Subject: Tracked tank robot chassis, 30,000 a year

Hello,

We supply robot kits to a large school and hobby group that reopens our prices every January. For their next range we need a tracked chassis: the open lower hull of a toy tank, about 1:24 in looks, with motors and running gear but no electronics. We expect 30,000 a year and aim at 12 euros ex works without cells.

It must fit our tray, 350 x 200 x 80 mm, measured with anything hinged swung out, and with the leads tucked in. With cells it may weigh 850 g. It carries 0.25 kg of boards and sensors besides the cells. Builders add their own superstructures, so they need screw points along both sides.

It runs indoors on dry floors and carpet. Unloaded speed should be 0.15 to 0.22 m/s with 6 V at the motors. Fully loaded, it must turn on the spot at a friction of 0.8. It should cross a 4 mm charging cable without pitching and keep 15 mm under its belly. The tow points at the corners must each take its full pull. It should survive a fall from a 0.7 m desk.

Our driver board has two motor channels and four holes at 32 x 20 mm for 2.6 mm screws. It takes two-way plugs, 2.5 mm pitch for each motor and 3.96 mm for the supply. Supply is 7.2 V from rechargeable AA cells (IEC size R6), reached only with a tool. A shorted lead, a stalled motor or a reversed cell must do no harm. Our repair room must be able to change a track or a motor.

We assume you work as others in the toy trade do, with a toolroom, presses and assembly benches, and outside suppliers for castings, wire goods, turned and stamped parts, plating, printing, electronics and packaging.

Regards,
Purchasing, robot kits

**Design reasoning**

**1. Turning on the spot sets the drive**

I allow 0.76 kg with cells, so the loaded vehicle is 1.01 kg, or 9.9 N. Five road wheels a side at 44 mm pitch give the tank look. They stand on average 52.8 mm from the middle, and the tracks are 142 mm apart. A turn therefore asks 0.8 x 9.9 x 52.8 / 142 = 2.95 N of each track. Straight driving asks less. The greatest pull the floor allows is 0.8 x 9.9 = 7.9 N, which one tow point must take.

**2. Cells in three short rows**

7.2 V means six NiMH cells. Two rows of three need about 169 mm with one spring and the walls. Three rows of two fit a bay of 135 x 60 mm. The long bay would stretch the vehicle from 314 to about 348 mm, leaving 2 mm in the tray, and a longer track on the floor makes turning harder. Three rows win. The odd number of rows puts the two poles at opposite ends of the bay.

**3. Two motors that pass each other**

I choose a flat 130 motor for each side: 20.4 x 15.4 x 25.1 mm, 11,500 rpm at 6 V, 0.7 N mm rated and 2.8 N mm stalled. It lies across the hull.

End to end, each motor with its fuse and leads needs 31.5 mm from its face to the middle plane. The gearboxes would then stand 9 mm further out, where their fixing ears are, or the vehicle would grow to about 199 mm. Instead, each motor sits 8 mm off the line of its gears. The box is turned over for the other side, so one motor lies high and one low. Their cans pass with 16 - 15.4 = 0.6 mm between them.

This also serves the price: one case and one cover fit both sides, which saves two moulds.

**4. A reduction of 107 in a narrow box**

A sprocket of 12 teeth at 8.8 mm pitch moves the track 105.6 mm a turn, so 107 rpm gives 0.19 m/s. Three meshes would need wheels of about 57 teeth, 34 mm across at module 0.6, more than the whole box height of 33.8 mm. I use five: a pinion of 12, four equal compound gears of 34 and 14, and an output gear of 37. One compound mould serves eight gears.

At 65% efficiency the sprocket gets 0.7 x 107 x 0.65 = 49 N mm, or 2.9 N at 16.8 mm radius. Stalled, it gets 195 N mm, or 11.6 N. The output teeth then carry 195 / 11.1 = 17.6 N, about 21 MPa at the root, a third of moulded acetal's yield of about 65 MPa; the rated load gives 5 MPa.

**5. From gearbox to sprocket**

A 5 mm hexagon steel shaft needs no key or pin. An acetal sleeve carries it in the hull wall. With the track's preload, a stall puts about 16 N on the sprocket, 23 mm beyond the middle of the sleeve's bearing. That is 16 x 23 / 13 = 28 MPa at the shaft's corners.

The sprocket is split in two, which leaves a groove for the track's guide horns. One axial screw holds both halves.

**6. Ten arms for a 4 mm cable**

Fixed wheels would lift the hull over every cable. Each road wheel hangs on a 21 mm arm that swings from 15 degrees below level to level, a lift of 21 x sin 15 = 5.4 mm.

A torsion spring of 0.8 mm wire gives about 27 N mm/rad. Wound 46 degrees, it presses with 27 x 0.80 / 20.3 = 1.1 N at the wheel. Ten of them give about 10.7 N against 9.9 N, so the loaded vehicle rides near its drop stops. Board and cells sit behind the middle, so the tail may sag a little.

The arm turns on a 6.6 mm post of the hull. A 12 mm screw runs through the post's root into a boss inside the wall, because a fall bends the post there.

**7. Plain bores and a one-piece track**

Twelve wheels and eight rollers would take forty ball bearings. At these loads, plastic bores on 3 mm steel axles and on moulded posts will do, and the price decides it. Wheels are made in halves, so their 5 mm groove needs no slides.

A track of separate shoes would mean 138 shoes and as many pins in each vehicle. I mould each track as a closed TPE ring of 69 shoes with thin joints. Its sprocket teeth enter the 3.2 mm gaps between the end connectors. It goes on stretched by about 3 mm, so there is no tensioner.

**8. One hull moulding**

Tub, fenders, battery bay and all posts are one ABS moulding with 1.8 mm walls. Separate side plates would add screws and could put the axes out of line. Six ring sockets on the fenders and two towers at the rear take superstructures. Four posts take the driver board.

**9. Faults that must do no harm**

- A short would draw about 7.2 V / 0.8 ohm = 9 A. A resettable 0.9 A fuse sits on the plus tab, ahead of every lead.
- A stalled motor draws about 0.68 A. Its own fuse holds 0.3 A and trips at 0.6 A.
- Ribs stand 0.7 mm proud of each contact. The plus pip, 1.2 mm high, reaches past them; a reversed cell's flat end doesn't.
- The battery door has two tongues and an M2.5 screw.

**How the pieces are made**

- ABS, moulded: hull (two side slides for the posts), door, nose plate, gearbox case and cover, arms, wheel halves, caps, rollers, sprocket halves, shackles and their pins. Walls and posts have 0.6 to 1 degree of draft.
- Acetal, moulded: gears and sleeve, with gates kept off running faces.
- TPE, moulded: tracks, with two plugs inside the ring.
- Steel: shafts sawn from hexagon bar and turned; axles cold headed with a knurled end; springs coiled, left- and right-handed.
- Brass, stamped and nickelled: contacts.
- Bought: motors, gear pins, clips, screws, nut, switch, fuses, capacitors, ties, plugs and leads.

**Order of assembly**

1. Press the door nut into the deck. Fit the contacts from below and fold their tabs. Fit switch, fuse and lead clamp.
2. Stake on the shackles; screw on the nose plate.
3. Build each gearbox: pins and gears into the case; motor and pinion on the cover, with the leads tied to the can; then close it.
4. Screw in the box with the low motor and fit its sleeve, shaft and clip. Then do the same with the other.
5. Wind the springs into the arms; screw the arms on.
6. Fit wheels, axles, caps, rollers and sprockets; stretch on the tracks.
7. Clamp the switch leads and fit the plugs. Screw on the door; the user adds the cells.

For service, a track stretches off. A gearbox lifts out once its sprocket and shaft are off, but the high motor's box must come out before the low one's. Pressed wheel axles are not meant to come out.

**Check against the brief**

| Target | Verdict |
|---|---|
| 350 x 200 x 80 mm | Met: 314 (shackles straight out) x 181 x 70 mm |
| 850 g with cells | Met: the pieces add up to about 760 g |
| 0.25 kg payload | Met in total: 10.7 N of spring on the drop stops, 10 x 1.35 = 13.5 N with every arm up, for 9.9 N; sag at the tail to be tested |
| 0.15 to 0.22 m/s | Met: 0.19 m/s unloaded |
| Turn at friction 0.8 | To be tested: 2.95 N needed, 2.9 N rated, 11.6 N at stall. The track's own drag comes on top; it and the motor's heat must be measured, on carpet too. If the motor runs too hot, the reduction must rise, for which 0.19 m/s leaves room |
| 4 mm cable | Travel is enough, 5.4 mm; pitching under load to be tested |
| 15 mm under the belly | Met: 21 mm at the switch lever, nearly 16 mm with every arm fully up. Beside the belly the arms hang lower: 15.5 mm at rest, about 12.5 mm when fully up |
| Tow points | To be tested: about 9 MPa of bending in a shackle at 8 N; pins and hull eyes not yet worked out |
| Fall from 0.7 m | Missed so far: 6.9 J arrives and the ten springs take under 0.1 J, so an arm post may break. Before release, the load that a landing on one wheel puts on the posts, the arms and the stops that end their rise must be worked out, and all three strengthened together, until the loaded chassis survives drop tests from that height; this adds some weight and cost. The model still has the posts, arms and stops without this strengthening |
| Board, plugs, AA cells, tool access | Met: posts at 32 x 20 mm for 2.6 mm screws, plugs of 2.5 and 3.96 mm pitch, a bay for six R6 cells, a door held by a screw |
| Screw points along both sides | Three on each fender, but their screws go in from below, with the track off. Not yet met at the middle one, where a 2.2 mm pan head clears the track by only about 0.3 mm: the fender must rise there |
| Short, stall, reversed cell | Provided for; fuse trip times to be tested |
| Change of track or motor | Met for a track. A motor takes more: its pinion must be pulled off before it leaves the cover, one pressed onto the new motor, and the leads soldered |
| 30,000 a year | Moulding, stamping and coiling suit it; mould cavities and bench hours are still to be worked out, for 360,000 of each wheel half among others |
| 12 euros | Not costed: pieces, moulds and assembly must be priced before we offer; shared gearbox mouldings, repeated gears, plain bores and one-piece tracks serve it |

One more weak spot: the track is moulded in its running outline and keeps its bends. I estimate they stand about 2 mm proud of a free run, roughly the room under the rear of the fender. That needs a test, and the rear of the fender must be raised until bends and screw heads run clear; the tray leaves 10 mm of height.

design.py (build123d, millimetres) builds the pieces and their assembly, and ends with product, the parts list, where each made piece names the folder of its shop programs. Its other words: bodies: what moves as one, the first standing still; joins: how the copies of a body hold; joints: a tree, each at 0 in the pose drawn; stops: copies that meet at the end of a range; couples: gears, screws, belts and cables; springs: their two ends; cables: drawn only; order: each copy with the way it comes from, and how far; show: about six seconds of the product at work; carries: the load of its use; yearly: how many are made in a year; spec: the ratings, loads, sizes and flows of such a product; drives: what moves each axis; tools: tool points with their payload; tolerances: datums, sizes and fits that matter, by piece. Part 1 of 3:

FILE: design.py
"""Tracked robot chassis: the open lower hull of a toy tank, with two geared motors and ten sprung wheels."""
import math

from build123d import *


# x runs rearward from the middle road wheel. Running gear is built about its own z axis, which points outboard.
NEAR, FAR = -1, 1
SIDES = {"left": NEAR, "right": FAR}
WALL = 1.8
DRAFT = 1.0  # walls
FINE_DRAFT = 0.6  # posts, ribs and bores
PIN_DRAFT = 0.5  # cored holes and sockets
SHUT_OFF = 4  # edges of windows, where the halves of a mould shut on each other
CORNER_R, ROOT_R = WALL / 2, 0.4  # inside corners between walls; roots of ribs and bosses
END_PLAY = 0.25
RUN_FIT = 0.2  # on the diameter of moulded bearings
PRESS_FIT = 0.08  # on the diameter, in plastic
LEAD_IN = 0.5  # chamfers that guide a piece home
SCREW_D, SCREW_L, PILOT_D, CLEAR_D, BOSS_D = 2.6, 8, 2.15, 2.9, 5.6  # tapping screws and their bosses
SMALL_SCREW_D, SMALL_SCREW_L, SMALL_PILOT_D = 2.2, 5, 1.75
WASHER_D, WASHER_T = 8.4, 0.6  # washer-head screws
LOCK_WASHERS = {2: (4.4, 0.5), 2.5: (5.1, 0.6)}  # DIN 127 B, captive on every machine screw

# Running gear
TRACK_Y = 71
STATIONS, WHEEL_PITCH, WHEEL_Z = 5, 44, 20
WHEEL_XS = [(k - STATIONS // 2) * WHEEL_PITCH for k in range(STATIONS)]
SPROCKET_X, SPROCKET_Z = -121, 41
IDLER_X, IDLER_Z = 124, 34
ROLLER_X, ROLLER_Z, ROLLER_FALL = -66.5, 48.6, 1.0
ROLLERS = [(ROLLER_X + k * WHEEL_PITCH, ROLLER_Z - k * ROLLER_FALL) for k in range(STATIONS - 1)]
GROOVE = 5  # between the rims, for the guide horns

WHEEL_D, WHEEL_W, WHEEL_RIBS = 35, 20, 8
RIM_BORE, DISH_D, DISH_FLOOR_D, DISH_Z, LEDGE_Z = 28.6, 24.6, 19, 1.5, 4.2
HUB_D, HUB_Z, RIB_T, BOLT_D, BOLT_R = 11.2, 6.4, 1.6, 1.8, 7.8
CAP_D, CAP_DOME, CAP_SEAT_Z = 7, 1.8, 3.5
CAP_BAND, CAP_BORE_BAND = [-0.03, 0.06], [-0.06, 0.03]  # the moulds are tuned and gauged so that every cap is tight
SPIGOT_D, SPIGOT_L, HUB_BACK_Z = 6.2, 2.3, -7
GATE_RELIEF_D, GATE_RELIEF = 12, 0.6  # in the inner half, for the gate's vestige on the outer half's back
AXLE_D, AXLE_L, AXLE_HEAD_D, AXLE_HEAD_H, AXLE_KNURL = 3, 21, 4.8, 1.1, 8
AXLE_HOLE_D, AXLE_SEAT, STUB_D = 2.96, 4.5, 7.4
AXLE_Y = TRACK_Y + CAP_SEAT_Z + RUN_FIT
AXLE_TIP_Y = AXLE_Y - AXLE_L
STUB_Y = TRACK_Y + HUB_BACK_Z - 0.1
IDLER_PAD, IDLER_PAD_X, IDLER_PAD_Z = 0.9, (115.5, 134), 45  # thickens the wall round the idler's stub
WHEEL_TURNS = [-2, 8, -8, 0, 17, -5]

ROLLER_D, ROLLER_W, ROLLER_GROOVE, ROLLER_SEAT_Z, ROLLER_CORE_D = 19, 10, 4, 2.8, 10
POST_D = 5.2  # tips of the roller posts
ROLLER_POST_Y = TRACK_Y + ROLLER_SEAT_Z + END_PLAY

TEETH, SPROCKET_ROOT_D, SPROCKET_TIP_D, SPROCKET_W = 12, 32, 39, 38
TOOTH_RING_T, TOOTH_BASE, TOOTH_TIP = 1.8, 3.2, 1.1
TOOTH_BEVEL = 0.9  # on the side toward the shoes; it steers a track that runs on askew between the rings
DRUM_D, DRUM_BORE, FLANGE_T = 29.2, 26.4, 1.5
SPOKES, SPOKE_W, SPOKE_Z, SPOKE_T, SPOKE_TURN, WINDOW_R = 4, 4.2, 13, 1.8, 18, 11.8
SPROCKET_HUB_D, SPROCKET_HOLE_D = 9.6, 6
SCALLOP_D, SCALLOP_DEPTH, RING_RECESS_D, RING_RECESS, RING_BOLT_D = 2.8, 0.5, 29, 0.5, 1.2  # on the tooth ring, between the teeth
SOCKET_AF, SOCKET_Z, SOCKET_FLOOR = 5.14, 6.5, 1.5

SHOES, TRACK_T, TRACK_W, SHOE_W, PAD_W, HINGE_W = 69, 2.5, 39, 33.6, 31.6, 11
TRACK_BITE = 0.5  # the free track is drawn so far into the wheels: it has the sprocket's pitch of 8.8, and goes on stretched by 3 mm, with about 2 N
SLIT, SHOE_T, PAD_GAP, HINGE_T = 0.9, 1.5, 2.2, 0.8
LINK_L, LINK_W, LINK_CHAMFER = 5.6, 2.8, 0.7  # end connectors
LINK_DIMPLE, CENTRE_LINK, SEAM_W, SEAM_DEPTH = (3.2, 0.8, 0.4), (3.6, 0.8, 2), 0.8, 0.3
HORN_H, HORN_BASE, HORN_TIP, HORN_W = 4, 4.4, 2.4, 2.4
PITCH_LINE = 0.8  # from the running face
HINGE_SINK = PITCH_LINE - HINGE_T / 2
FRONT_BOW, REAR_BOW, TOP_BOW, TAUT = 120, 200, 900, 1e6  # radii of the free runs

ARM_L, ARM_DROP, ARM_TRAVEL = 21, 15, 15
ARM_CUP_D, ARM_FACE_Y = 13.3, 55.2
PIVOT_D, PIVOT_ROOT_R, PIVOT_BOSS_Y, ARM_SCREW_L = 6.6, 0.5, 41.6, 12  # the screw runs through the post's root into a boss inside the wall
ARM_CUP_BORE, ARM_SLEEVE_D, ARM_FLANGE, ARM_WEB, ARM_GROOVE, ARM_END_R = 11.2, 8.8, 1.15, 1.5, 1.5, 4.6
ARM_FOOT_Y, ARM_SKIRT_Y, ARM_RIM_Y, ARM_FLOOR_Y, SKIRT_GAP = 47.35, 48.3, 50.2, 52.6, 73
STOP_ANGLE, STOP_SPARE = 40, 3  # width of the lug that stops the arm's drop, and its spare angle when the arm is up
BUMP_STOP, BUMP_STOP_AT, BUMP_STOP_Y = (7, 3), 18.5, 53.5  # stops its rise, so far from the pivot
PIVOT_XS = [x + ARM_L * math.cos(math.radians(ARM_DROP)) for x in WHEEL_XS]
PIVOT_Z = WHEEL_Z + ARM_L * math.sin(math.radians(ARM_DROP))
SPRING_WIRE, SPRING_R, SPRING_COILS, SPRING_PITCH, SPRING_PRELOAD = 0.8, 5.05, 4, 1, 46  # 1 N at the wheel on the drop stop, 1.35 N on the bump stop; the coil stays clear of the arm's sleeve and cup
SPRING_Y, HULL_LEG, ARM_LEG = 47.65, 8, 12
KEEPER_L, KEEPER_T, KEEPER_GAP = 3, 1.3, 0.2  # a tooth that holds the spring wound while the arm is off the hull
CHANNEL = SPRING_R + SPRING_WIRE / 2  # half width of the arm's channel at the pivot
ARM_TAPER = math.degrees(math.asin((CHANNEL + ARM_FLANGE - ARM_END_R) / ARM_L))
SPRING_WRAP = 360 * SPRING_COILS + 180 - ARM_DROP + ARM_TAPER
ARM_FLANK = CHANNEL + ARM_FLANGE - 0.1
PEG_D, PEG_X, PEG_Y = 4, 5.5, 49.6
PEG_Z = CHANNEL + PEG_D / 2

# Hull
BOTTOM_Z, TUB_Y = 22.5, 47
FLOOR_Z = BOTTOM_Z + WALL
SPRUE_X, SPRUE_D, SPRUE_STUB = -35, 4, 1  # where the sprue is cut off under the floor
NOSE_R, NOSE_LEAN, GLACIS, NOSE_KNEE_Z, NOSE_TOP_Z = 15.4, 17, 14, 63.5, 66
TAIL_X, SILL_X, SILL_Z, SILL_T = 118, 137, 33.5, 1.5
CHEEK_X, CHEEK_R, WALL_FRONT, WALL_PEAK = -143, 3.5, (-141, 64.3), (-109, 68.8)
FENDER_X0, FENDER_KNEE_X, FENDER_X1, FENDER_Z, FENDER_FALL = -106, -82, 136.5, 67.3, 2.2
FENDER_Y, FENDER_ROOT_T, FENDER_EDGE_T, LIP_T, LIP_H, LIP_RAKE = 74.5, 2.2, 1.9, 1.5, 2.7, 1.6
RING_XS, RING_Y, RING_D, RING_BORE, RING_H, RING_EDGE = (-98, 32.5, 131.5), 52.3, 9.8, 6.6, 2.3, 0.6
EJECTORS, EJECTOR_D = [(-87.5, 54), (-15, 54), (73, 54), (113, 54), (130.5, 67)], 10  # marks of the ejector pins
WALL_PIP, WALL_PIP_D = (-117, 68.4), 1.2  # on the sloping top of the side wall
TOWER_X, TOWER_Y, TOWER_Z, TOWER_SOCKET = 110, 38.5, 60, 4
TOWER_WEB_Z, TOWER_CORE_D, WEB_T = 44, 6, 1.4
GUARD_R, GUARD_T, GUARD_ARC, GUARD_Y = 19.7, 1.4, (90, 145), 50.3
FRONT_EYE, REAR_EYE, EYE_R, EYE_T, EYE_HOLE = (-143, 49.5), (142.5, 53.7), 3.3, 2.6, 2.6
CHEEK_Y = TUB_Y - EYE_T + (2 * FRONT_EYE[1] - BOTTOM_Z - NOSE_KNEE_Z) * math.tan(math.radians(DRAFT))  # its inner face at the knee
LUG_FOOT_X, LUG_X, LUG_KNEE_Z, LUG_TOP_Z, HOOK_Z = 134.7, 140.5, 45, 57.4, 49.7
NOSE_SCREW_Y, NOSE_SCREW_UP, NOSE_SCREW_L, NOSE_HOLE_D = 21, 14.5, 7, 3.4
NOSE_PLATE, NOSE_PLATE_H, SPARE_SHOES = (16, 62), 6.8, 7
SHACKLE_L, SHACKLE_ROD, SHACKLE_GAP, SHACKLE_EYE_D, SHACKLE_EYE_W, SHACKLE_BOSS_D = 13, 2.4, 3.6, 5.4, 2.6, 4.2
SHACKLE_GRIP = 0.1  # its cheeks are moulded so much closer than the hull's eye is thick
SHACKLE_W = SHACKLE_GAP + 2 * SHACKLE_EYE_W
SHACKLE_PIN_D, SHACKLE_HEAD_D, SHACKLE_HEAD_H, STAKE_D, STAKE_H = 2.4, 4.2, 1.1, 3.8, 1.1

# Battery bay, for three rows of two AA cells (IEC 60086 size R6)
BAY_X, BAY_L, BAY_W, DECK_Z = 45.5, 135, 60, 48.5
GANGWAY, GANGWAY_Y = TUB_Y - BAY_W / 2, (TUB_Y + BAY_W / 2 - WALL) / 2  # webs from the bay's wall to the side wall
BOARD_POSTS, BOARD_POST_X, BOARD_POST_Z = (32, 20), 39.7, 54
DECK_POSTS = [(BOARD_POST_X + i * BOARD_POSTS[0] / 2, j * BOARD_POSTS[1] / 2) for i in (-1, 1) for j in (-1, 1)]
DECK_SLIT, DECK_SLIT_YS, DECK_BLOCK, DECK_BLOCK_YS = (15.5, 1.1), (6.9, 9.7), (6.5, 1.7, 1.8), (8.3, 28)
CELL_D, CELL_L, CELL_Z, ROW_PITCH, SADDLE_D = 14.3, 50.3, 38.5, 18, 14.9
SADDLE_XS = [way * x for way in (-1, 1) for x in (4.5, 18.5, 48.5, 62.5)]  # from the bay's middle, 3 from the ends of every cell
DIVIDER_T, DIVIDER_Z, DIVIDER_RIB = 2.4, 32.5, 1.6
DIVIDER_NOSE, DIVIDER_TAPER = 1.6, 20  # spreads the legs of the link contacts as they are pushed on
POLE_RIB, POLE_RIB_W, POLE_RIB_Y = 0.7, 1.6, 3.2  # proud of each contact: the plus pip reaches past them, a reversed cell's flat end doesn't
PLUS_MARK, PLUS_MARK_X = (5, 1, 0.4), 10  # in the roof, so far from each plus contact
PLINTH, DOOR_T, DOOR_GAP, DOOR_SLIDE = 2.4, 1.7, 0.2, 2.5
TONGUE_W, TONGUE_Y, TONGUE_T = 9, 20, 1.2
DOOR_SCREW, NUT_AF, NUT_H, NUT_SINK = (101.5, 7.3), 5, 2, 0.3  # ISO 4032 M2.5
NUT_Z = DECK_Z - NUT_SINK - NUT_H
NUT_POCKET_AF, NUT_RIBS_AF, NUT_RIB_D = 5.1, 4.7, 1  # crush ribs grip the smallest nut of that standard too
DOOR_SCREW_Z, DOOR_SCREW_L, DOOR_CUP_D, DOOR_CUP_Z = 28.8, 20, 8.6, 30.4
STRIP_T, STRIP_R, PLATE_W, PLATE_DROP, PLATE_TOP, TAB_W, TAB_L = 0.3, 0.3, 10, 5, 4, 4, 5
TAB_GUARDS, TAB_GUARD = [(-1, -5.6), (-1, -12.4), (1, -13.8), (1, -27.3)], (7.5, 1.2, 1.5)  # end and y of the ribs that shield the two left tabs and the fuse
CLIP_W, BARB_H, BARB_L, BARB_Z = 16, 0.4, 2.5, 5.5  # the link contacts; their barbs bite into the divider's ribs
LINK_LEG = CELL_Z + PLATE_TOP - DIVIDER_Z
BAY_END = BAY_L / 2 - WALL  # inner face of the end walls, from the bay's middle
CELL_SPRING_D, CELL_SPRING_WIRE, CELL_SPRING_COILS, CELL_SPRING_FREE = 6.8, 0.7, 6, 16.4  # too stout to buckle
CELL_SPRING_L = BAY_END - 2 * STRIP_T - DIVIDER_T / 2 - CELL_L
SWITCH_AT, SWITCH_Z, SWITCH_HOLES, SWITCH_TRAVEL, SWITCH_PIN_Z = (42, -39.2), 28.5, 15, 3, 9
FUSE_D, FUSE_LEG, FUSE_HOOK, MOTOR_FUSE_D, MOTOR_FUSE_LEG, FUSE_T, FUSE_SPAN, FUSE_WIRE = 11.2, 11, (1, 4), 7.4, 8, 3, 5.1, 0.5
CLAMP_AT, CLAMP_Z, CLAMP_SPAN, CLAMP_NOTCH = (24, -38), 38, 7.2, (1.7, 1.4)  # grips the two red leads under a screw's washer

# Gearbox, about the output shaft; z is the distance from the hull's middle plane
BOX_L, BOX_H, BOX_NOSE_R, BOX_KNEE_X, BOX_Z0, BOX_Z1, BOX_WALL = 92, 33.8, 13.4, 18, 11, 33, 1.4
BOX_WELL, BOX_LIP = 0.4, 2  # its recess in the hull's floor; the lip that pilots the cover
BOX_CORNER_R, BOX_RIM, LIP_INSET = BOX_WALL / 2, BOX_Z0 + BOX_WALL, BOX_WALL + RUN_FIT / 2
GREASE_HOLE, GREASE_HOLE_D = (40, 17.4), 4
MODULE, PINION_N, WHEEL_N, STEP_N, OUTPUT_N, STAGES, SHIFT, BACKLASH = 0.6, 12, 34, 14, 37, 4, 0.25, 0.12
WHEEL_FACE, STEP_FACE, OUTPUT_FACE, PINION_FACE, PINION_BORE, GEAR_STEP, GEAR_PLAY = 2.3, 4.8, 4, 4.5, 1.95, 3, 0.2
GEAR_PIN_D, GEAR_PIN_L, GEAR_PIN_Z, GEAR_PIN_HOLE, GEAR_BOSS_D = 2, 22, 12.7, 2.03, 4.6
GEAR_PIN_ROOM = 0.7  # beyond each pin's end in the cover, for the longest pin of ISO 2338
GEAR_PIN_SEAT_D, GEAR_PIN_SEAT = 1.98, 3.2  # the pins are pressed into the case
GEAR_PIN_SLOT = 0.4  # the cover's holes for the three fast pins are so much longer along the row, which takes up unlike shrinkage
GEAR_PITCH, OUTPUT_PITCH = (MODULE * (teeth + STEP_N) / 2 for teeth in (WHEEL_N, OUTPUT_N))
GEAR_TOP_Z = BOX_Z1 - BOX_WALL - 2 * GEAR_PLAY
GEARS = [(OUTPUT_PITCH + (STAGES - 1 - k) * GEAR_PITCH, GEAR_TOP_Z - k * GEAR_STEP) for k in range(STAGES)]  # x and outer face, fastest first
OUTPUT_Z = GEAR_TOP_Z - STAGES * GEAR_STEP - OUTPUT_FACE
RATIO = WHEEL_N / PINION_N * (WHEEL_N / STEP_N) ** (STAGES - 1) * OUTPUT_N / STEP_N  # 107 to 1: 0.19 m/s, and 2.9 N on each track at the rated torque
JOURNAL_D, JOURNAL_Z, JOURNAL_END_Z, SHAFT_HOLE_D, OUTPUT_WEB = 8, 28.8, 31.8, 7, 1.5  # the gate's vestige on the journal's end runs free in the shaft's hole
WHEEL_RECESS = 0.9  # keeps the gate's vestige below the compound gear's thrust face
MOTOR_D, MOTOR_FLATS, MOTOR_L, MOTOR_TAIL, MOTOR_TABS = 20.4, 15.4, 25.1, 2.1, 3.5  # 130 frame
MOTOR_SHAFT_D, MOTOR_SHAFT_L, MOTOR_BOSS_D, MOTOR_BOSS_H, MOTOR_HOLES, MOTOR_TAB_X = 2, 11.8, 6.15, 1.6, 12.4, 7.6
MOTOR_SCREW_L, SPROCKET_SCREW_L = 4, 8
MOTOR_RISE, MOTOR_Z, POCKET_FLOOR = 8, 22.6, 1.3  # one motor lies high and the other low, with 0.6 between their cans
MOTOR_ANGLE = math.degrees(math.asin(MOTOR_RISE / (MODULE * (WHEEL_N + PINION_N) / 2)))
MOTOR_X = GEARS[0][0] + MOTOR_RISE / math.tan(math.radians(MOTOR_ANGLE))
BOX_SCREW_X, BOX_SCREW_Y = OUTPUT_PITCH + GEAR_PITCH / 2, 13
BOX_SCREWS = [(BOX_SCREW_X, BOX_SCREW_Y), (BOX_SCREW_X, -BOX_SCREW_Y), (BOX_L - 7, -BOX_SCREW_Y)]
EAR_XS, EAR_Z, EAR_W, EAR_T = (BOX_SCREW_X, 84), 38.5, 8, 2
SHAFT_AF, SHAFT_Y0, SHAFT_TAP, CLIP_D, CLIP_T = 5, 8.5, 2.5, 4, 0.7
SLIP_AF = SHAFT_AF + 0.12  # gear and sleeve slide on the hexagon
SHAFT_L = TRACK_Y + SOCKET_Z - SHAFT_Y0
SHAFT_END_D, SHAFT_CHAMFER, SHAFT_TAP_DEPTH, SHAFT_DRILL_DEPTH, CLIP_GROOVE = 4.2, 1, 8, 10, 0.8
CLIP_Y = BOX_Z0 - END_PLAY - CLIP_T
CLIP_Z = CLIP_Y - SHAFT_Y0
SLEEVE_D, SLEEVE_Y0, SLEEVE_FLANGE_D, SLEEVE_FLANGE_T, BEARING_D = 8, 44.5, 11, 1.4, 12
SLEEVE_Y1 = TRACK_Y - SPROCKET_W / 2
BEARING_Y = SLEEVE_Y1 - SLEEVE_FLANGE_T - END_PLAY

# Leads
LEAD_D, MOTOR_PLUG, BATTERY_PLUG, PLUG_STEP = 1.6, (10, 7.4, 5.2), (11.5, 7.8, 5), (2.8, 0.8)
TIE_W, TIE_T, TIE_HEAD, TIE_Z = 2.5, 1, (3.6, 4.4, 4.6), -18.5  # binds each motor's leads to its can
TIED_X = MOTOR_D / 2 + LEAD_D / 2

BASE = (Align.CENTER, Align.CENTER, Align.MIN)
TOP = (Align.CENTER, Align.CENTER, Align.MAX)
CUT = Mode.SUBTRACT


def tan(degrees):
    return math.tan(math.radians(degrees))


def polar(r, degrees, about=(0, 0)):
    return about[0] + r * math.cos(math.radians(degrees)), about[1] + r * math.sin(math.radians(degrees))


def outboard(side, x, y, z, turn=0):
    """A place on one side, y from the middle plane, with z pointing outboard; turn leads from the hull's +x to its +z."""
    return Pos(x, side * y, z) * Rot(-90 * side, 0, 0) * Rot(0, 0, -side * turn)


def side_plane(y):
    """Sketches in the hull's x and z; a positive extrusion runs toward -y."""
    return Plane.XZ.offset(-y)


def outline(points, plane=Plane.XY):
    with BuildSketch(plane) as sketch:
        with BuildLine():
            Polyline(*points, close=True)
        make_face()
    return sketch.sketch


def turned(points, mode=Mode.ADD):
    """A revolve about z of (radius, z) points."""
    return revolve(outline(points, Plane.XZ), Axis.Z, mode=mode)


def peg(tip_d, root_z, tip_z, at=((0, 0),), mode=Mode.ADD, draft=FINE_DRAFT):
    """Drafted round posts, or the pins that core a hole, from root_z to their tips."""
    length = abs(tip_z - root_z)
    ends = [tip_d / 2 + length * tan(draft), tip_d / 2][:: 1 if tip_z > root_z else -1]
    with Locations(*[(x, y, min(root_z, tip_z)) for x, y in at]):
        return Cone(*ends, length, align=BASE, mode=mode)


def rooted_peg(tip_d, root_z, tip_z, at):
    """Drafted round posts with a radius at the root."""
    r, way = tip_d / 2 + abs(tip_z - root_z) * tan(FINE_DRAFT), math.copysign(1, tip_z - root_z)
    foot, sunk = r + ROOT_R + 0.1, root_z - way * ROOT_R
    with BuildPart(mode=Mode.PRIVATE) as post:
        with BuildSketch(Plane.XZ) as section:
            add(outline([(0, sunk), (foot, sunk), (foot, root_z), (r, root_z), (tip_d / 2, tip_z), (0, tip_z)]))
            fillet(section.vertices().sort_by_distance((r, root_z))[0], ROOT_R)
        revolve(axis=Axis.Z)
    with Locations(*at):
        return add(post.part)


def rod(d, z0, z1, at=((0, 0),), mode=Mode.ADD):
    with Locations(*[(x, y, z0) for x, y in at]):
        return Cylinder(d / 2, z1 - z0, align=BASE, mode=mode)


def cored(mouth_d, mouth_z, floor_z, at=((0, 0),)):
    """Holes that narrow from their mouths."""
    return peg(mouth_d - 2 * abs(floor_z - mouth_z) * tan(PIN_DRAFT), mouth_z, floor_z, at, CUT, PIN_DRAFT)


def countersunk(d, mouth_z, way, at=((0, 0),), size=LEAD_IN):
    """A lead-in at the mouth of holes that open toward way."""
    with Locations(*[Pos(x, y, mouth_z) * Rot(90 - 90 * way, 0, 0) for x, y in at]):
        Cone(d / 2 - 0.1, d / 2 + size, size + 0.1, align=TOP, mode=CUT)


def axle_seat(at=((0, 0),)):
    """A tapered lead-in from the stub's face, the straight seat of the axle's knurl, and the floor that it is pressed down to."""
    peg(AXLE_HOLE_D, STUB_Y, AXLE_TIP_Y + AXLE_SEAT, at, CUT, PIN_DRAFT)
    rod(AXLE_HOLE_D, AXLE_TIP_Y, AXLE_TIP_Y + AXLE_SEAT, at, CUT)
    with Locations(*[(x, y, STUB_Y) for x, y in at]):
        Cone(AXLE_HOLE_D / 2, AXLE_HOLE_D / 2 + 0.3, 0.3, align=TOP, mode=CUT)


def block(length, width, root_z, tip_z, at=((0, 0),), mode=Mode.ADD, draft=FINE_DRAFT):
    """Drafted ribs or pockets, length x width at their tips."""
    grow = 2 * abs(tip_z - root_z) * tan(draft)
    for x, y in at:
        with BuildSketch(Plane.XY.offset(root_z), Plane.XY.offset(root_z), mode=Mode.PRIVATE) as root:
            with Locations((x, y)):
                Rectangle(length + grow, width + grow)
        extrude(root.sketch.faces()[0], abs(tip_z - root_z), dir=(0, 0, tip_z - root_z), taper=draft, mode=mode)


def hexagon(across_flats, z0, z1, at=(0, 0), mode=Mode.ADD, draft=0.0):
    corners = [polar(across_flats / math.sqrt(3), 60 * k, at) for k in range(6)]
    return extrude(outline(corners, Plane.XY.offset(z0)), z1 - z0, taper=draft, mode=mode)


def edges_at(shape, z):
    """Its edges that lie level at this height."""
    return shape.edges().filter_by(Plane.XY).filter_by_position(Axis.Z, z - 0.01, z + 0.01)


def upright(edges):
    """Those that run along z, give or take their draft."""
    return edges.filter_by(lambda edge: abs(edge.tangent_at(0.5).Z) > 0.99 and edge.length > WALL)


def roots_on(shape, z):
    """The edges round all that stands on its largest face at this height."""
    face = shape.faces().filter_by(Plane.XY).filter_by_position(Axis.Z, z - 0.01, z + 0.01).sort_by(SortBy.AREA)[-1]
    return face.inner_wires().edges()


def sector(r0, r1, start, end, plane=Plane.XY):
    with BuildSketch(plane) as sketch:
        with BuildLine():
            CenterArc((0, 0), r0, start, end - start)
            CenterArc((0, 0), r1, start, end - start)
            Line(polar(r0, start), polar(r1, start))
            Line(polar(r0, end), polar(r1, end))
        make_face()
    return sketch.sketch


# ---------------------------------------------------------------- hull


def wall_y(z):
    """The outer face of the side wall."""
    return TUB_Y + (z - BOTTOM_Z) * tan(DRAFT)


def fender_z(x):
    return FENDER_Z - max(x - FENDER_KNEE_X, 0) * tan(FENDER_FALL)


def lug_y(z):
    """The inner face of the rear tow lug."""
    return wall_y(z) - EYE_T


def eye_y(z):
    """The middle of a tow eye."""
    return wall_y(z) - EYE_T / 2


def keel(inset):
    """The bottom of the tub from the nose's knee to the sill, inset from its outside: knee, three points of the nose arc, two ends of the floor, sill."""
    axis, r = (SPROCKET_X, SPROCKET_Z), NOSE_R - inset
    upper, middle, lower = (polar(r, a, axis) for a in (180 + NOSE_LEAN, 225, 270 - GLACIS))
    knee = (upper[0] - (NOSE_KNEE_Z - upper[1]) * tan(NOSE_LEAN), NOSE_KNEE_Z)
    floor = BOTTOM_Z + inset
    rise = math.degrees(math.atan2(SILL_Z - SILL_T - BOTTOM_Z, SILL_X - TAIL_X))
    tail = (TAIL_X - inset * tan(rise / 2), floor)
    sill_z = SILL_Z - SILL_T * (1 - inset / WALL)
    return [knee, upper, middle, lower, (lower[0] + (lower[1] - floor) / tan(GLACIS), floor), tail, (tail[0] + (sill_z - floor) / tan(rise), sill_z)]


def above_keel(inset, onward, y):
    """A side view bounded by the keel, and by the points that lead from the sill back to the knee."""
    knee, upper, middle, lower, *rest = keel(inset)
    with BuildSketch(side_plane(y)) as sketch:
        with BuildLine():
            ThreePointArc(upper, middle, lower)
            Polyline(lower, *rest, *onward, knee, upper)
        make_face()
    return sketch.sketch


def end_view(points):
    """A bar along the whole hull with this (y, z) section."""
    with BuildPart(mode=Mode.PRIVATE) as bar:
        extrude(outline(points, Plane.YZ), 200, both=True)
    return bar.part


def nose_place(y):
    """On the outside of the nose at a plate screw, z pointing outward and x down the slope."""
    x, z = polar(NOSE_SCREW_UP, 90 + NOSE_LEAN, keel(0)[1])
    return Pos(x, y, z) * Rot(0, -90 - NOSE_LEAN, 0) * Rot(0, 0, 180)


def nose_hole(y):
    """In the middle of the nose's wall at a plate screw, z pointing straight ahead."""
    return Pos((nose_place(y) * Pos(0, 0, -WALL / 2)).position) * Rot(0, -90, 0)


def fender_section(y, thickness, above=0.0, x0=FENDER_X0, x1=FENDER_X1, rake=0.0):
    xs = (x0, FENDER_KNEE_X, x1)
    top = [(x0, fender_z(x0) + above), (FENDER_KNEE_X, FENDER_Z + above), (x1 + rake / 2, fender_z(x1 + rake / 2) + above)]
    under = [(x, fender_z(x) - thickness) for x in (*xs[:2], x1 - rake / 2)]
    return outline(under + top[::-1], side_plane(y))


def side_wall():
    knee_x = keel(0)[0][0]
    top = [(SILL_X, SILL_Z), (SILL_X, LUG_TOP_Z), (FENDER_X1, LUG_TOP_Z), (FENDER_X1, fender_z(FENDER_X1)), (FENDER_KNEE_X, FENDER_Z), (WALL_PEAK[0], FENDER_Z), WALL_PEAK, WALL_FRONT, (knee_x, WALL_FRONT[1])]
    heights = (BOTTOM_Z - 1, FENDER_Z + 5)
    with BuildPart(mode=Mode.PRIVATE) as wall:
        extrude(above_keel(0, top, TUB_Y + 2), 5, dir=(0, -1, 0))
        add(end_view([(wall_y(z), z) for z in heights] + [(wall_y(z) - WALL, z) for z in heights[::-1]]), mode=Mode.INTERSECT)
    return wall.part


def front_cheek():
    """The thick front corner of the side wall, with its tow eye."""
    low, high = SPROCKET_Z - 2, FENDER_Z + 1
    foot, back = polar(6, 90 + NOSE_LEAN, keel(WALL / 2)[1]), keel(WALL)[0][0] - 0.1
    with BuildPart(mode=Mode.PRIVATE) as cheek:
        with BuildSketch(side_plane(TUB_Y + 2)):
            with BuildLine():
                CenterArc((CHEEK_X, NOSE_KNEE_Z), CHEEK_R, 90, 90)
                Line((CHEEK_X - CHEEK_R, NOSE_KNEE_Z), polar(EYE_R, 180, FRONT_EYE))
                CenterArc(FRONT_EYE, EYE_R, 180, 55)
                Polyline(polar(EYE_R, 235, FRONT_EYE), foot, keel(WALL / 2)[0], (back, NOSE_KNEE_Z), (back, NOSE_KNEE_Z + CHEEK_R), (CHEEK_X, NOSE_KNEE_Z + CHEEK_R))
            make_face()
        extrude(amount=6)
        inner = [(CHEEK_Y + abs(z - NOSE_KNEE_Z) * tan(DRAFT), z) for z in (high, NOSE_KNEE_Z, low)]
        add(end_view([(wall_y(low), low), (wall_y(high), high), *inner]), mode=Mode.INTERSECT)
    return cheek.part


def rear_lug():
    heights = (SILL_Z - 3, FENDER_Z)
    hook_x = REAR_EYE[0] + EYE_R
    with BuildPart(mode=Mode.PRIVATE) as lug:
        with BuildSketch(side_plane(TUB_Y + 2)):
            with BuildLine():
                CenterArc(REAR_EYE, EYE_R, 0, 90)
                Polyline(polar(EYE_R, 90, REAR_EYE), (FENDER_X1, LUG_TOP_Z), (LUG_FOOT_X, SILL_Z - 0.5), (SILL_X, SILL_Z - 0.5), (SILL_X, SILL_Z), (LUG_X, LUG_KNEE_Z), (LUG_X, HOOK_Z + 0.8), (hook_x - 2, HOOK_Z + 0.8), (hook_x - 1.5, HOOK_Z), (hook_x, HOOK_Z), polar(EYE_R, 0, REAR_EYE))
            make_face()
        extrude(amount=6)
        add(end_view([(wall_y(z), z) for z in heights] + [(lug_y(z), z) for z in heights[::-1]]), mode=Mode.INTERSECT)
    return lug.part


def ribbed_post(tip_d, tip_y, shoulder_y, span, root_y):
    with BuildPart(mode=Mode.PRIVATE) as post:
        peg(tip_d, root_y, tip_y)
        block(span, 1.2, root_y, shoulder_y)
        block(1.2, span, root_y, shoulder_y)
    return post.part


def pivot_post(root_y):
    """The post of a swing arm, its stop lug, its bump stop, and a spring peg to each side. Its y points down."""
    stop = (ARM_TRAVEL + STOP_SPARE) / 2 - ARM_DROP
    with BuildPart(mode=Mode.PRIVATE) as bump_stop:
        block(*BUMP_STOP, root_y, BUMP_STOP_Y, [(-BUMP_STOP_AT, -ARM_FLANK - BUMP_STOP[1] / 2 - (BUMP_STOP_Y - ARM_RIM_Y) * tan(FINE_DRAFT))])
    pegs = [(x, -PEG_Z) for x in (-PEG_X, PEG_X)]
    with BuildPart(mode=Mode.PRIVATE) as post:
        tip, wall = ARM_FACE_Y + END_PLAY, TUB_Y - 0.05
        r = PIVOT_D / 2 + (tip - wall) * tan(FINE_DRAFT)
        collar = r + PIVOT_ROOT_R + 0.1
        with BuildSketch(Plane.XZ) as section:
            Polygon((0, PIVOT_BOSS_Y + 0.3), (collar, PIVOT_BOSS_Y + 0.3), (collar, wall), (r, wall), (PIVOT_D / 2, tip - 0.4), (PIVOT_D / 2 - 0.4, tip), (0, tip), align=None)
            fillet(section.vertices().sort_by_distance((r, wall))[0], PIVOT_ROOT_R)
        revolve(axis=Axis.Z)
        extrude(sector(ARM_CUP_BORE / 2 + 0.1, ARM_CUP_D / 2 + 0.7, stop - STOP_ANGLE / 2, stop + STOP_ANGLE / 2, Plane.XY.offset(root_y)), ARM_RIM_Y - END_PLAY - root_y)
        add(Rot(0, 0, -ARM_TAPER) * bump_stop.part)
        rod(PEG_D, root_y, PEG_Y, pegs)
        chamfer(post.edges().filter_by(GeomType.CIRCLE).filter_by_position(Axis.Z, PEG_Y - 0.01, PEG_Y + 0.01), LEAD_IN)  # lifts the spring's leg off the arm's keeper
        rod(PEG_D / 2, PEG_Y - 2, PEG_Y, pegs, CUT)
    return post.part


def hull_half():
    """The right half of all that is symmetric."""
    root_y = TUB_Y - 0.5
    lip_y = FENDER_Y - LIP_T
    inner = keel(WALL)
    with BuildPart(mode=Mode.PRIVATE) as ring:
        peg(RING_D, -1, RING_H)
        fillet(ring.edges().sort_by(Axis.Z)[-1], RING_EDGE)
    with BuildPart(mode=Mode.PRIVATE) as half:
        # nose, floor and tail
        extrude(above_keel(0, [(SILL_X, SILL_Z), inner[-1], (inner[-1][0], NOSE_TOP_Z), (keel(0)[0][0], NOSE_TOP_Z)], root_y), root_y, dir=(0, -1, 0))
        extrude(above_keel(WALL, [(inner[-1][0], FENDER_Z), (inner[0][0], FENDER_Z)], root_y), root_y, dir=(0, -1, 0), mode=CUT)
        add(side_wall())
        fillet([e for e in half.edges(Select.NEW) if e.center().Y < root_y - 0.1 and e.length > 2 * WALL], CORNER_R)  # along the foot of the wall
        # fender with its lips and ring bosses
        loft([fender_section(root_y, FENDER_ROOT_T), fender_section(lip_y, FENDER_EDGE_T)], ruled=True)
        fillet([e for e in half.edges(Select.NEW) if e.length > 2 * WALL and e.center().Z < fender_z(e.center().X) - WALL], CORNER_R)  # under its root
        add([front_cheek(), rear_lug()])
        rod(WALL_PIP_D, WALL_PIP[1] - 2, WALL_PIP[1], [(WALL_PIP[0], wall_y(WALL_PIP[1]) - WALL / 2)])
        extrude(fender_section(lip_y, FENDER_EDGE_T, LIP_H, rake=LIP_RAKE), LIP_T, dir=(0, 1, 0))
        extrude(outline([(FENDER_X0, FENDER_Z), (FENDER_X0 + LIP_T, FENDER_Z), (FENDER_X0 + LIP_T - 0.1, FENDER_Z + LIP_H), (FENDER_X0 + 0.1, FENDER_Z + LIP_H)], side_plane(root_y)), lip_y - root_y, dir=(0, 1, 0))
        for x in RING_XS:
            z = fender_z(x)
            add(Pos(x, RING_Y, z) * ring.part)
            rod(RING_BORE, z - 0.4, z + RING_H, [(x, RING_Y)], CUT)
            rod(CLEAR_D, z - 3, z, [(x, RING_Y)], CUT)
        with Locations(*[Pos(x, y, fender_z(x)) * Rot(0, FENDER_FALL * (x > FENDER_KNEE_X), 0) for x, y in EJECTORS]):
            Cylinder(EJECTOR_D / 2, 0.2, mode=CUT)
        # screw tower, cored from below
        tower = [(TOWER_X, TOWER_Y)]
        rooted_peg(RING_D, FLOOR_Z, TOWER_Z, tower)
        block(WEB_T, GANGWAY, FLOOR_Z, TOWER_WEB_Z, [(TOWER_X, GANGWAY_Y)])
        peg(RING_BORE, TOWER_Z, TOWER_Z - TOWER_SOCKET, tower, CUT)
        rod(CLEAR_D, BOTTOM_Z, TOWER_Z, tower, CUT)
        # gearbox well and posts
        with Locations((SPROCKET_X + BOX_KNEE_X - 3, 0, FLOOR_Z)):
            Box(BOX_L - BOX_KNEE_X + 3.5, BOX_Z1 + 0.5, BOX_WELL, align=(Align.MIN, Align.MIN, Align.MAX), mode=CUT)
        ear_z = SPROCKET_Z - EAR_T / 2
        posts = [(SPROCKET_X + x, EAR_Z) for x in EAR_XS]
        rooted_peg(BOSS_D, FLOOR_Z, ear_z, posts)
        block(1.2, root_y - EAR_Z - 0.5, FLOOR_Z, ear_z - 2, [(x, (EAR_Z + root_y - 0.5) / 2) for x, _ in posts])
        cored(PILOT_D, ear_z, FLOOR_Z, posts)
        # posts of the running gear
        roller_post = ribbed_post(POST_D, ROLLER_POST_Y, TRACK_Y - ROLLER_W / 2 - END_PLAY / 2, 8.6, root_y)
        pivot = pivot_post(root_y)
        add([outboard(FAR, x, 0, z) * roller_post for x, z in ROLLERS] + [outboard(FAR, x, 0, PIVOT_Z) * pivot for x in PIVOT_XS])
        boss = PIVOT_D / 2 + 1
        for x in PIVOT_XS:
            with BuildSketch(side_plane(PIVOT_BOSS_Y)):
                with BuildLine():
                    CenterArc((x, PIVOT_Z), boss, 0, 180)
                    Polyline((x - boss, PIVOT_Z), (x - boss, FLOOR_Z), (x + boss, FLOOR_Z), (x + boss, PIVOT_Z))
                make_face()
            extrude(amount=PIVOT_BOSS_Y - root_y)
        peg(TOWER_CORE_D, BOTTOM_Z, TOWER_Z - TOWER_SOCKET - WALL, tower, CUT)
        pad = [(IDLER_PAD_X[0], FLOOR_Z), (TAIL_X, FLOOR_Z), (IDLER_PAD_X[1], SILL_Z - SILL_T), *[(x, IDLER_PAD_Z) for x in IDLER_PAD_X[::-1]]]
        extrude(outline(pad, side_plane(root_y)), wall_y(IDLER_Z) + IDLER_PAD - root_y, dir=(0, 1, 0))
        add(outboard(FAR, IDLER_X, 0, IDLER_Z) * ribbed_post(STUB_D, STUB_Y, STUB_Y - 5, 12, root_y))
        with Locations(outboard(FAR, SPROCKET_X, 0, SPROCKET_Z)):
            peg(BEARING_D, root_y, BEARING_Y)
            peg(SLEEVE_D + RUN_FIT, BEARING_Y, SLEEVE_Y0, mode=CUT)
        extrude(sector(GUARD_R, GUARD_R + GUARD_T, *GUARD_ARC, side_plane(root_y).shift_origin((SPROCKET_X, root_y, SPROCKET_Z))), GUARD_Y - root_y, dir=(0, 1, 0))
        with Locations(*[outboard(FAR, x, 0, z) for x, z in ROLLERS]):
            cored(PILOT_D, ROLLER_POST_Y, TUB_Y + 5)
        with Locations(*[outboard(FAR, x, 0, PIVOT_Z) for x in PIVOT_XS]):
            cored(PILOT_D, ARM_FACE_Y + END_PLAY, ARM_FACE_Y + END_PLAY - ARM_SCREW_L - 0.6)
        with Locations(outboard(FAR, IDLER_X, 0, IDLER_Z)):
            axle_seat()
            cored(AXLE_D / 2, AXLE_TIP_Y, TUB_Y + 1.5)
        with Locations(*[outboard(FAR, x, 0, z) for x, z in (FRONT_EYE, REAR_EYE)]):
            rod(EYE_HOLE, CHEEK_Y - 1, TUB_Y + 2, mode=CUT)
        with Locations(nose_hole(NOSE_SCREW_Y)):
            rod(NOSE_HOLE_D, -WALL, WALL, mode=CUT)
    return half.part


BAY_FOOT = (DECK_Z - FLOOR_Z) * tan(DRAFT)  # how far the bay's walls spread
DOOR_X0, DOOR_X1, DOOR_W = BAY_X - BAY_L / 2 - BAY_FOOT - 0.4, BAY_X + BAY_L / 2 + BAY_FOOT, BAY_W + 2 * BAY_FOOT
# end contacts: which end of the bay (-1 front), y of the tab
END_CONTACTS = [(-1, ROW_PITCH), (1, -ROW_PITCH)]
BRIDGE_CONTACTS = [(-1, -ROW_PITCH / 2), (1, ROW_PITCH / 2)]
ROWS = [(ROW_PITCH, 1), (0, -1), (-ROW_PITCH, 1)]  # y, and the way the plus poles point
COMPARTMENTS = [(BAY_X - BAY_END + STRIP_T, BAY_X - DIVIDER_T / 2 - STRIP_T), (BAY_X + DIVIDER_T / 2 + STRIP_T, BAY_X + BAY_END - STRIP_T)]


def bay_outside():
    """The battery bay as a solid block on its plinth, with the ribs that shield the tabs."""
    with BuildPart(mode=Mode.PRIVATE) as bay:
        block(BAY_L, BAY_W, FLOOR_Z, DECK_Z, [(BAY_X, 0)], draft=DRAFT)
        for end, y in TAB_GUARDS:
            block(*TAB_GUARD[:2], FLOOR_Z, DECK_Z + TAB_GUARD[2], [(BAY_X + end * (BAY_END + TAB_GUARD[0] / 2 - 0.9), y)])
            fillet(upright(bay.edges(Select.NEW)), CORNER_R)
        block(DOOR_X1 + DOOR_SLIDE - DOOR_X0 + 2 * WALL, DOOR_W + 2 * WALL, FLOOR_Z, FLOOR_Z + WALL, [((DOOR_X0 + DOOR_X1 + DOOR_SLIDE) / 2, 0)])
        fillet(edges_at(bay, FLOOR_Z + WALL) & bay.edges(Select.NEW), ROOT_R)
    return bay.part


def bay_room():
    """The inside of the battery bay, between its saddles, its divider and their ribs."""
    middle, roof = [(BAY_X, 0)], DECK_Z - WALL
    with BuildPart(mode=Mode.PRIVATE) as room:
        block(BAY_L - 2 * WALL, BAY_W - 2 * WALL, BOTTOM_Z, roof, middle, draft=DRAFT)
        fillet(room.edges() - edges_at(room, BOTTOM_Z), CORNER_R)
        block(1.2, BAY_W - WALL, roof, CELL_Z, [(BAY_X + x, 0) for x in SADDLE_XS], CUT)
        with Locations(*[(BAY_X, y, CELL_Z) for y, _ in ROWS]):
            Cylinder(SADDLE_D / 2, 2 * SADDLE_XS[-1] + 3, rotation=(0, 90, 0))
        block(DIVIDER_T, BAY_W - WALL, roof, DIVIDER_Z + DIVIDER_NOSE, middle, CUT)
        block(DIVIDER_T - 2 * DIVIDER_NOSE * tan(DIVIDER_TAPER), BAY_W - WALL, DIVIDER_Z + DIVIDER_NOSE, DIVIDER_Z, middle, CUT, DIVIDER_TAPER)
        fillet(edges_at(room, roof).filter_by(Axis.Y).filter_by(lambda edge: abs(edge.center().X - BAY_X) < BAY_END - WALL), ROOT_R)
        block(DIVIDER_T + 1.8, DIVIDER_RIB, roof, DIVIDER_Z, [(BAY_X, k * ROW_PITCH / 2) for k in (-3, -1, 1, 3)], CUT)  # hold the link contacts by their barbs
        # ribs that stop the contacts and a reversed cell
        proud, rib_ys = STRIP_T + POLE_RIB, [y + j * POLE_RIB_Y for y, _ in ROWS for j in (-1, 1)]
        block(DIVIDER_T + 2 * proud, POLE_RIB_W, roof, CELL_Z + PLATE_TOP, [(BAY_X, y) for y in rib_ys], CUT)
        block(2 * proud, POLE_RIB_W, roof, CELL_Z + PLATE_TOP, [(BAY_X + end * BAY_END, y) for end in (-1, 1) for y in rib_ys], CUT)
    return room.part


def deck_openings():
    """The deck's slits, and the slots of the contact tabs."""
    with BuildPart(mode=Mode.PRIVATE) as openings:
        with Locations(*[(BAY_X, j * y, DECK_Z) for y in DECK_SLIT_YS for j in (-1, 1)]):
            Box(*DECK_SLIT, WALL + ROOT_R, align=TOP)
        rod(BOSS_D + 3 * ROOT_R, FLOOR_Z, DECK_Z, DECK_POSTS, CUT)  # a slit ends at a post's root
        with Locations(*[(BAY_X + end * (BAY_END - 0.6), y, DECK_Z) for end, y in END_CONTACTS + BRIDGE_CONTACTS]):
            Box(1.2, TAB_W + 0.2, WALL + CORNER_R, align=TOP)
    return openings.part


def nut_pocket():
    """A hexagon with a crush rib on each flat."""
    with BuildSketch(Plane.XY.offset(NUT_Z)) as pocket:
        with Locations(DOOR_SCREW):
            RegularPolygon(NUT_POCKET_AF / 2, 6, major_radius=False)
            with PolarLocations((NUT_RIBS_AF + NUT_RIB_D) / 2, 6, 30):
                Circle(NUT_RIB_D / 2, mode=CUT)
    return pocket.sketch


def make_hull():
    roof = DECK_Z - WALL
    half = hull_half()
    with BuildPart() as hull:
        add(half)
        mirror(about=Plane.XZ)
        # battery bay, open below, with the door's rebate under a plinth
        add(bay_outside())
        block(WEB_T, GANGWAY, FLOOR_Z, CLAMP_Z, [(CLAMP_AT[0], -GANGWAY_Y)])  # for the lead clamp
        add(bay_room(), mode=CUT)
        with Locations(((DOOR_X0 + DOOR_X1 + DOOR_SLIDE) / 2, 0, BOTTOM_Z)):
            Box(DOOR_X1 + DOOR_SLIDE - DOOR_X0, DOOR_W, WALL, align=BASE, mode=CUT)
        with Locations(*[(DOOR_X0, y, FLOOR_Z) for y in (-TONGUE_Y, TONGUE_Y)]):
            Box(2 * PLINTH + 2, TONGUE_W + 1, WALL, align=BASE, mode=CUT)
        # the plus marks
        with Locations(*[Pos(ends[way > 0] - way * PLUS_MARK_X, y, roof) * Rot(0, 0, turn) for y, way in ROWS for ends in COMPARTMENTS for turn in (0, 90)]):
            Box(*PLUS_MARK, align=TOP)
        # door screw boss; the screw draws its nut down onto the floor of a hexagon pocket
        peg(BOSS_D, roof, DOOR_CUP_Z, [DOOR_SCREW])
        peg(NUT_AF + 2 * WALL, roof, NUT_Z - WALL, [DOOR_SCREW])
        extrude(nut_pocket(), DECK_Z - NUT_Z, mode=CUT)
        hexagon(NUT_RIBS_AF - RUN_FIT, DECK_Z - LEAD_IN, DECK_Z, DOOR_SCREW, CUT, draft=-45)
        cored(CLEAR_D + 0.2, DOOR_CUP_Z, NUT_Z, [DOOR_SCREW])
        # deck: board posts, openings and blocks
        rooted_peg(BOSS_D, DECK_Z, BOARD_POST_Z, DECK_POSTS)
        cored(PILOT_D, BOARD_POST_Z, DECK_Z - 0.5, DECK_POSTS)
        add(deck_openings(), mode=CUT)
        with Locations(*[(BAY_X - 1, j * y, DECK_Z) for y in DECK_BLOCK_YS for j in (-1, 1)]):
            Box(*DECK_BLOCK, align=BASE)
        # the stub of the sprue
        peg(SPRUE_D, BOTTOM_Z, BOTTOM_Z - SPRUE_STUB, [(SPRUE_X, 0)], draft=10)
        # switch seat
        bosses = [(SWITCH_AT[0] + i * SWITCH_HOLES / 2, SWITCH_AT[1]) for i in (-1, 1)]
        rooted_peg(4.8, FLOOR_Z, SWITCH_Z, bosses)
        cored(SMALL_PILOT_D, SWITCH_Z, BOTTOM_Z + 0.95, bosses)
        with Locations((*SWITCH_AT, BOTTOM_Z)):
            Box(SWITCH_TRAVEL + 4.5, 4, WALL, align=BASE, mode=CUT)
        # lead clamp
        rooted_peg(BOSS_D - 0.2, FLOOR_Z, CLAMP_Z, [CLAMP_AT])
        cored(PILOT_D, CLAMP_Z, FLOOR_Z + 1, [CLAMP_AT])
        with Locations(*[(CLAMP_AT[0], CLAMP_AT[1] + j * CLAMP_SPAN / 2, CLAMP_Z) for j in (-1, 1)]):
            Box(BOSS_D, *CLAMP_NOTCH, align=TOP, mode=CUT)
    return hull.part

def make_battery_door():
    x0, x1, top = DOOR_X0 + DOOR_GAP, DOOR_X1, FLOOR_Z
    tongues = (-TONGUE_Y, TONGUE_Y)
    with BuildPart() as door:
        with Locations(((x0 + x1) / 2, 0, top)):
            Box(x1 - x0, DOOR_W - 2 * DOOR_GAP, DOOR_T, align=TOP)
        outer = door.edges()
        block(1.2, 2 * ROW_PITCH + 10, top, CELL_Z - SADDLE_D / 2, [(BAY_X + x, 0) for x in SADDLE_XS])
        block(2 * SADDLE_XS[-1], 1.2, top, top + 4, [(BAY_X, y) for y in (-ROW_PITCH, ROW_PITCH)])
        peg(DOOR_CUP_D, top, DOOR_CUP_Z, [DOOR_SCREW])
        fillet(edges_at(door, top) - outer, ROOT_R)
        tongue = [(DOOR_X0 + 3.6, top), (x0, top), (x0, top + DOOR_GAP), (DOOR_X0 - 1.4, top + DOOR_GAP), (DOOR_X0 - 1.9, top + DOOR_GAP + 0.3), (DOOR_X0 - 1.9, top + DOOR_GAP + TONGUE_T), (DOOR_X0 + 3.6, top + DOOR_GAP + TONGUE_T)]
        for y in tongues:
            extrude(outline(tongue, side_plane(y)), TONGUE_W / 2, both=True)
        peg(DOOR_CUP_D - 2.8, BOTTOM_Z, DOOR_SCREW_Z, [DOOR_SCREW], CUT)
        fillet(edges_at(door, DOOR_SCREW_Z), 0.3)  # clears the screw's washer
        rod(CLEAR_D, BOTTOM_Z, DOOR_CUP_Z, [DOOR_SCREW], CUT)
    return door.part


def make_nose_plate():  # a rack of spare track shoes on the nose
    bosses = [(0, y) for y in (-NOSE_SCREW_Y, NOSE_SCREW_Y)]
    face = NOSE_PLATE_H
    with BuildPart() as plate:
        block(*NOSE_PLATE, 0, face, draft=DRAFT)
        block(NOSE_PLATE[0] - 3, NOSE_PLATE[1] - 3, 0, face - 1.5, mode=CUT, draft=DRAFT)
        fillet(plate.edges().filter_by_position(Axis.Z, 1, face - 1), 0.6)
        peg(2 * SCREW_D, face - 1.5, 0, bosses)
        pitch = (NOSE_PLATE[1] - 1) / SPARE_SHOES
        with Locations((0, 0, face)), GridLocations(0, pitch, 1, SPARE_SHOES):
            Box(NOSE_PLATE[0] - 2, pitch - PAD_GAP, 0.6, align=BASE)
        cored(PILOT_D, 0, face - 1, bosses)
    return plate.part


def make_shackle():
    leg = (SHACKLE_GAP + SHACKLE_EYE_W) / 2
    with BuildPart() as shackle:
        with BuildLine() as bow:
            Line((0, -leg), (SHACKLE_L - leg, -leg))
            CenterArc((SHACKLE_L - leg, 0), leg, -90, 180)
            Line((SHACKLE_L - leg, leg), (0, leg))
        with BuildSketch(Plane.YZ):
            with Locations((-leg, 0)):
                Circle(SHACKLE_ROD / 2)
        sweep(path=bow.line)
        with Locations((0, -leg, 0), (0, leg, 0)):
            Cylinder(SHACKLE_EYE_D / 2, SHACKLE_EYE_W, rotation=(90, 0, 0))
        with Locations(*[Pos(0, j * (EYE_T - SHACKLE_GRIP) / 2, 0) * Rot(-90 * j, 0, 0) for j in (-1, 1)]):
            Cone(SHACKLE_BOSS_D / 2 - LEAD_IN, SHACKLE_BOSS_D / 2 + LEAD_IN, 2 * LEAD_IN, align=BASE)  # the cheeks; the bow springs them onto the hull's eye
        Cylinder(EYE_HOLE / 2, 4 * leg, rotation=(90, 0, 0), mode=CUT)
    return shackle.part


def shackle_pin_with(tail):
    """Head and shank, and the (radius, z) of what stands beyond the shackle."""
    r, head = SHACKLE_PIN_D / 2, SHACKLE_HEAD_D / 2
    with BuildPart() as pin:
        turned([*tail, (r, -SHACKLE_W), (r, 0), (head, 0), (head, SHACKLE_HEAD_H - 0.3), (head - 0.3, SHACKLE_HEAD_H), (0.9, SHACKLE_HEAD_H), (0.7, SHACKLE_HEAD_H + 0.6), (0, SHACKLE_HEAD_H + 0.6)])
    return pin.part


def make_shackle_pin():
    """A rivet: its tail is staked hot."""
    end = -SHACKLE_W - STAKE_H
    return shackle_pin_with([(0, end), (STAKE_D / 2 - 0.7, end), (STAKE_D / 2, -SHACKLE_W - 0.4), (STAKE_D / 2, -SHACKLE_W)])


# ---------------------------------------------------------------- running gear


def rim_outside(way):
    """The tyre from the groove to its face, as (radius, z)."""
    r, face = WHEEL_D / 2, WHEEL_W / 2
    points = [(r - 0.4, GROOVE / 2), (r, GROOVE / 2 + 0.4), (r - 0.08, face - 0.9), (r - 0.7, face - 0.3), (r - 1.7, face - 0.3), (r - 1.9, face), (RIM_BORE / 2 + 0.2, face), (RIM_BORE / 2, face - 0.3), (RIM_BORE / 2 - 0.2, LEDGE_Z + 0.5)]
    return [(x, way * z) for x, z in points]


def make_outer_wheel():
    hub, bore, axle = HUB_D / 2, SPIGOT_D / 2, (AXLE_D + RUN_FIT) / 2
    with BuildPart() as wheel:
        turned([(bore + 0.3, 0), (DISH_FLOOR_D / 2 + 0.6, 0), (DISH_D / 2 + 0.6, GROOVE / 2), *rim_outside(1), (DISH_D / 2 + 0.8, LEDGE_Z + 0.5), (DISH_D / 2 + 0.7, LEDGE_Z), (DISH_D / 2, LEDGE_Z), (DISH_FLOOR_D / 2, DISH_Z),
                (hub + 0.1, DISH_Z), (hub, HUB_Z - 0.3), (hub - 0.3, HUB_Z), (CAP_D / 2 + 0.3, HUB_Z), (CAP_D / 2, HUB_Z - 0.3), (CAP_D / 2, CAP_SEAT_Z),
                (axle, CAP_SEAT_Z), (axle, SPIGOT_L + 0.1), (bore, SPIGOT_L + 0.1), (bore, 0.3)])
        with BuildPart(mode=Mode.PRIVATE) as rib:
            extrude(outline([(-RIB_T / 2 - 0.1, DISH_Z - 0.5), (RIB_T / 2 + 0.1, DISH_Z - 0.5), (RIB_T / 2 - 0.1, HUB_Z), (0.1 - RIB_T / 2, HUB_Z)], Plane.YZ), DISH_D / 2 + 1)
            extrude(outline([(hub - 0.5, DISH_Z - 0.5), (DISH_FLOOR_D / 2, DISH_Z - 0.5), (DISH_D / 2 + 0.4, LEDGE_Z - 0.5), (DISH_D / 2 + 0.4, LEDGE_Z + 0.2), (hub - 0.5, HUB_Z - 0.8)], Plane.XZ), RIB_T, both=True, mode=Mode.INTERSECT)
        with PolarLocations(0, WHEEL_RIBS):
            add(rib.part)
        bolts = [polar(BOLT_R, (k + 0.5) * 360 / WHEEL_RIBS) for k in range(WHEEL_RIBS)]
        peg(BOLT_D, DISH_Z, DISH_Z + 1.2, bolts, draft=8)
    return wheel.part


def make_inner_wheel():
    """Its spigot only centres the outer half; the axle's head keeps both on."""
    bore, spigot, tip, relief = (AXLE_D + RUN_FIT) / 2, (SPIGOT_D + PRESS_FIT) / 2, SPIGOT_L, GATE_RELIEF_D / 2
    with BuildPart() as wheel:
        turned([(bore, tip), (spigot - 0.3, tip), (spigot, tip - 0.3), (spigot, -GATE_RELIEF), (relief, -GATE_RELIEF), (relief + GATE_RELIEF, 0), (DISH_FLOOR_D / 2 + 0.6, 0), (DISH_D / 2 + 0.6, -GROOVE / 2), *rim_outside(-1), (DISH_D / 2 + 0.5, -LEDGE_Z - 0.5), (DISH_FLOOR_D / 2, -DISH_Z),
                (relief + 2 * GATE_RELIEF, -DISH_Z), (relief + GATE_RELIEF, -DISH_Z - GATE_RELIEF), (STUB_D / 2 - 0.2, -DISH_Z - GATE_RELIEF), (STUB_D / 2 - 0.3, HUB_BACK_Z + 0.1), (bore + 0.3, HUB_BACK_Z + 0.1), (bore, HUB_BACK_Z + 0.4)])
    return wheel.part


def make_hub_cap():
    r, skirt, bore = (CAP_D + PRESS_FIT) / 2, HUB_Z - CAP_SEAT_Z, AXLE_HEAD_D / 2 + 0.15
    with BuildPart() as cap:
        with BuildSketch(Plane.XZ):
            with BuildLine():
                Polyline((0, skirt + 0.4), (bore, skirt - 0.7), (bore, 0), (r - 0.25, 0), (r, LEAD_IN), (r, skirt))
                TangentArc((0, skirt + CAP_DOME), (r, skirt), tangent=(1, 0))
                Line((0, skirt + CAP_DOME), (0, skirt + 0.4))
            make_face()
        revolve(axis=Axis.Z)
    return cap.part


AXLE_PROFILE = [(0, -AXLE_L), (AXLE_D / 2 - 0.3, -AXLE_L), (AXLE_D / 2, 0.5 - AXLE_L), (AXLE_D / 2, 0), (AXLE_HEAD_D / 2, 0), (AXLE_HEAD_D / 2, AXLE_HEAD_H - 0.3), (AXLE_HEAD_D / 2 - 0.3, AXLE_HEAD_H), (0, AXLE_HEAD_H)]


def make_wheel_axle():  # the knurl at its tip is drawn smooth
    with BuildPart() as axle:
        turned(AXLE_PROFILE)
    return axle.part


def make_return_roller():
    r, face, groove, bore = ROLLER_D / 2, ROLLER_W / 2, ROLLER_GROOVE / 2, (POST_D + RUN_FIT) / 2
    floor, seat = groove + 1.1, WASHER_D / 2 + 0.2
    with BuildPart() as roller:
        turned([(bore, ROLLER_SEAT_Z), (bore + 0.1, -face), (ROLLER_CORE_D / 2 - 0.5, -face), (ROLLER_CORE_D / 2 - 0.4, -floor - 0.3), (r - 1.5, -floor - 0.3), (r - 1.4, -face), (r - 0.3, -face), (r, 0.3 - face), (r, -groove - 0.1), (ROLLER_CORE_D / 2, -groove),
                (ROLLER_CORE_D / 2, groove), (r, groove + 0.1), (r, face - 0.4), (r - 0.4, face), (r - 1.4, face), (r - 1.5, face - 0.9), (r - 2.3, face - 0.9), (r - 2.5, floor), (seat + 0.1, floor), (seat, ROLLER_SEAT_Z)])
        with Locations((0, 0, floor)), PolarLocations((seat + r - 2) / 2 + 0.1, WHEEL_RIBS):
            Box(r - 2.2 - seat, 1, 1, align=BASE)
        peg(1, floor, floor + 0.6, [polar(5.8, (k + 0.5) * 360 / WHEEL_RIBS) for k in range(WHEEL_RIBS)], draft=8)
    return roller.part
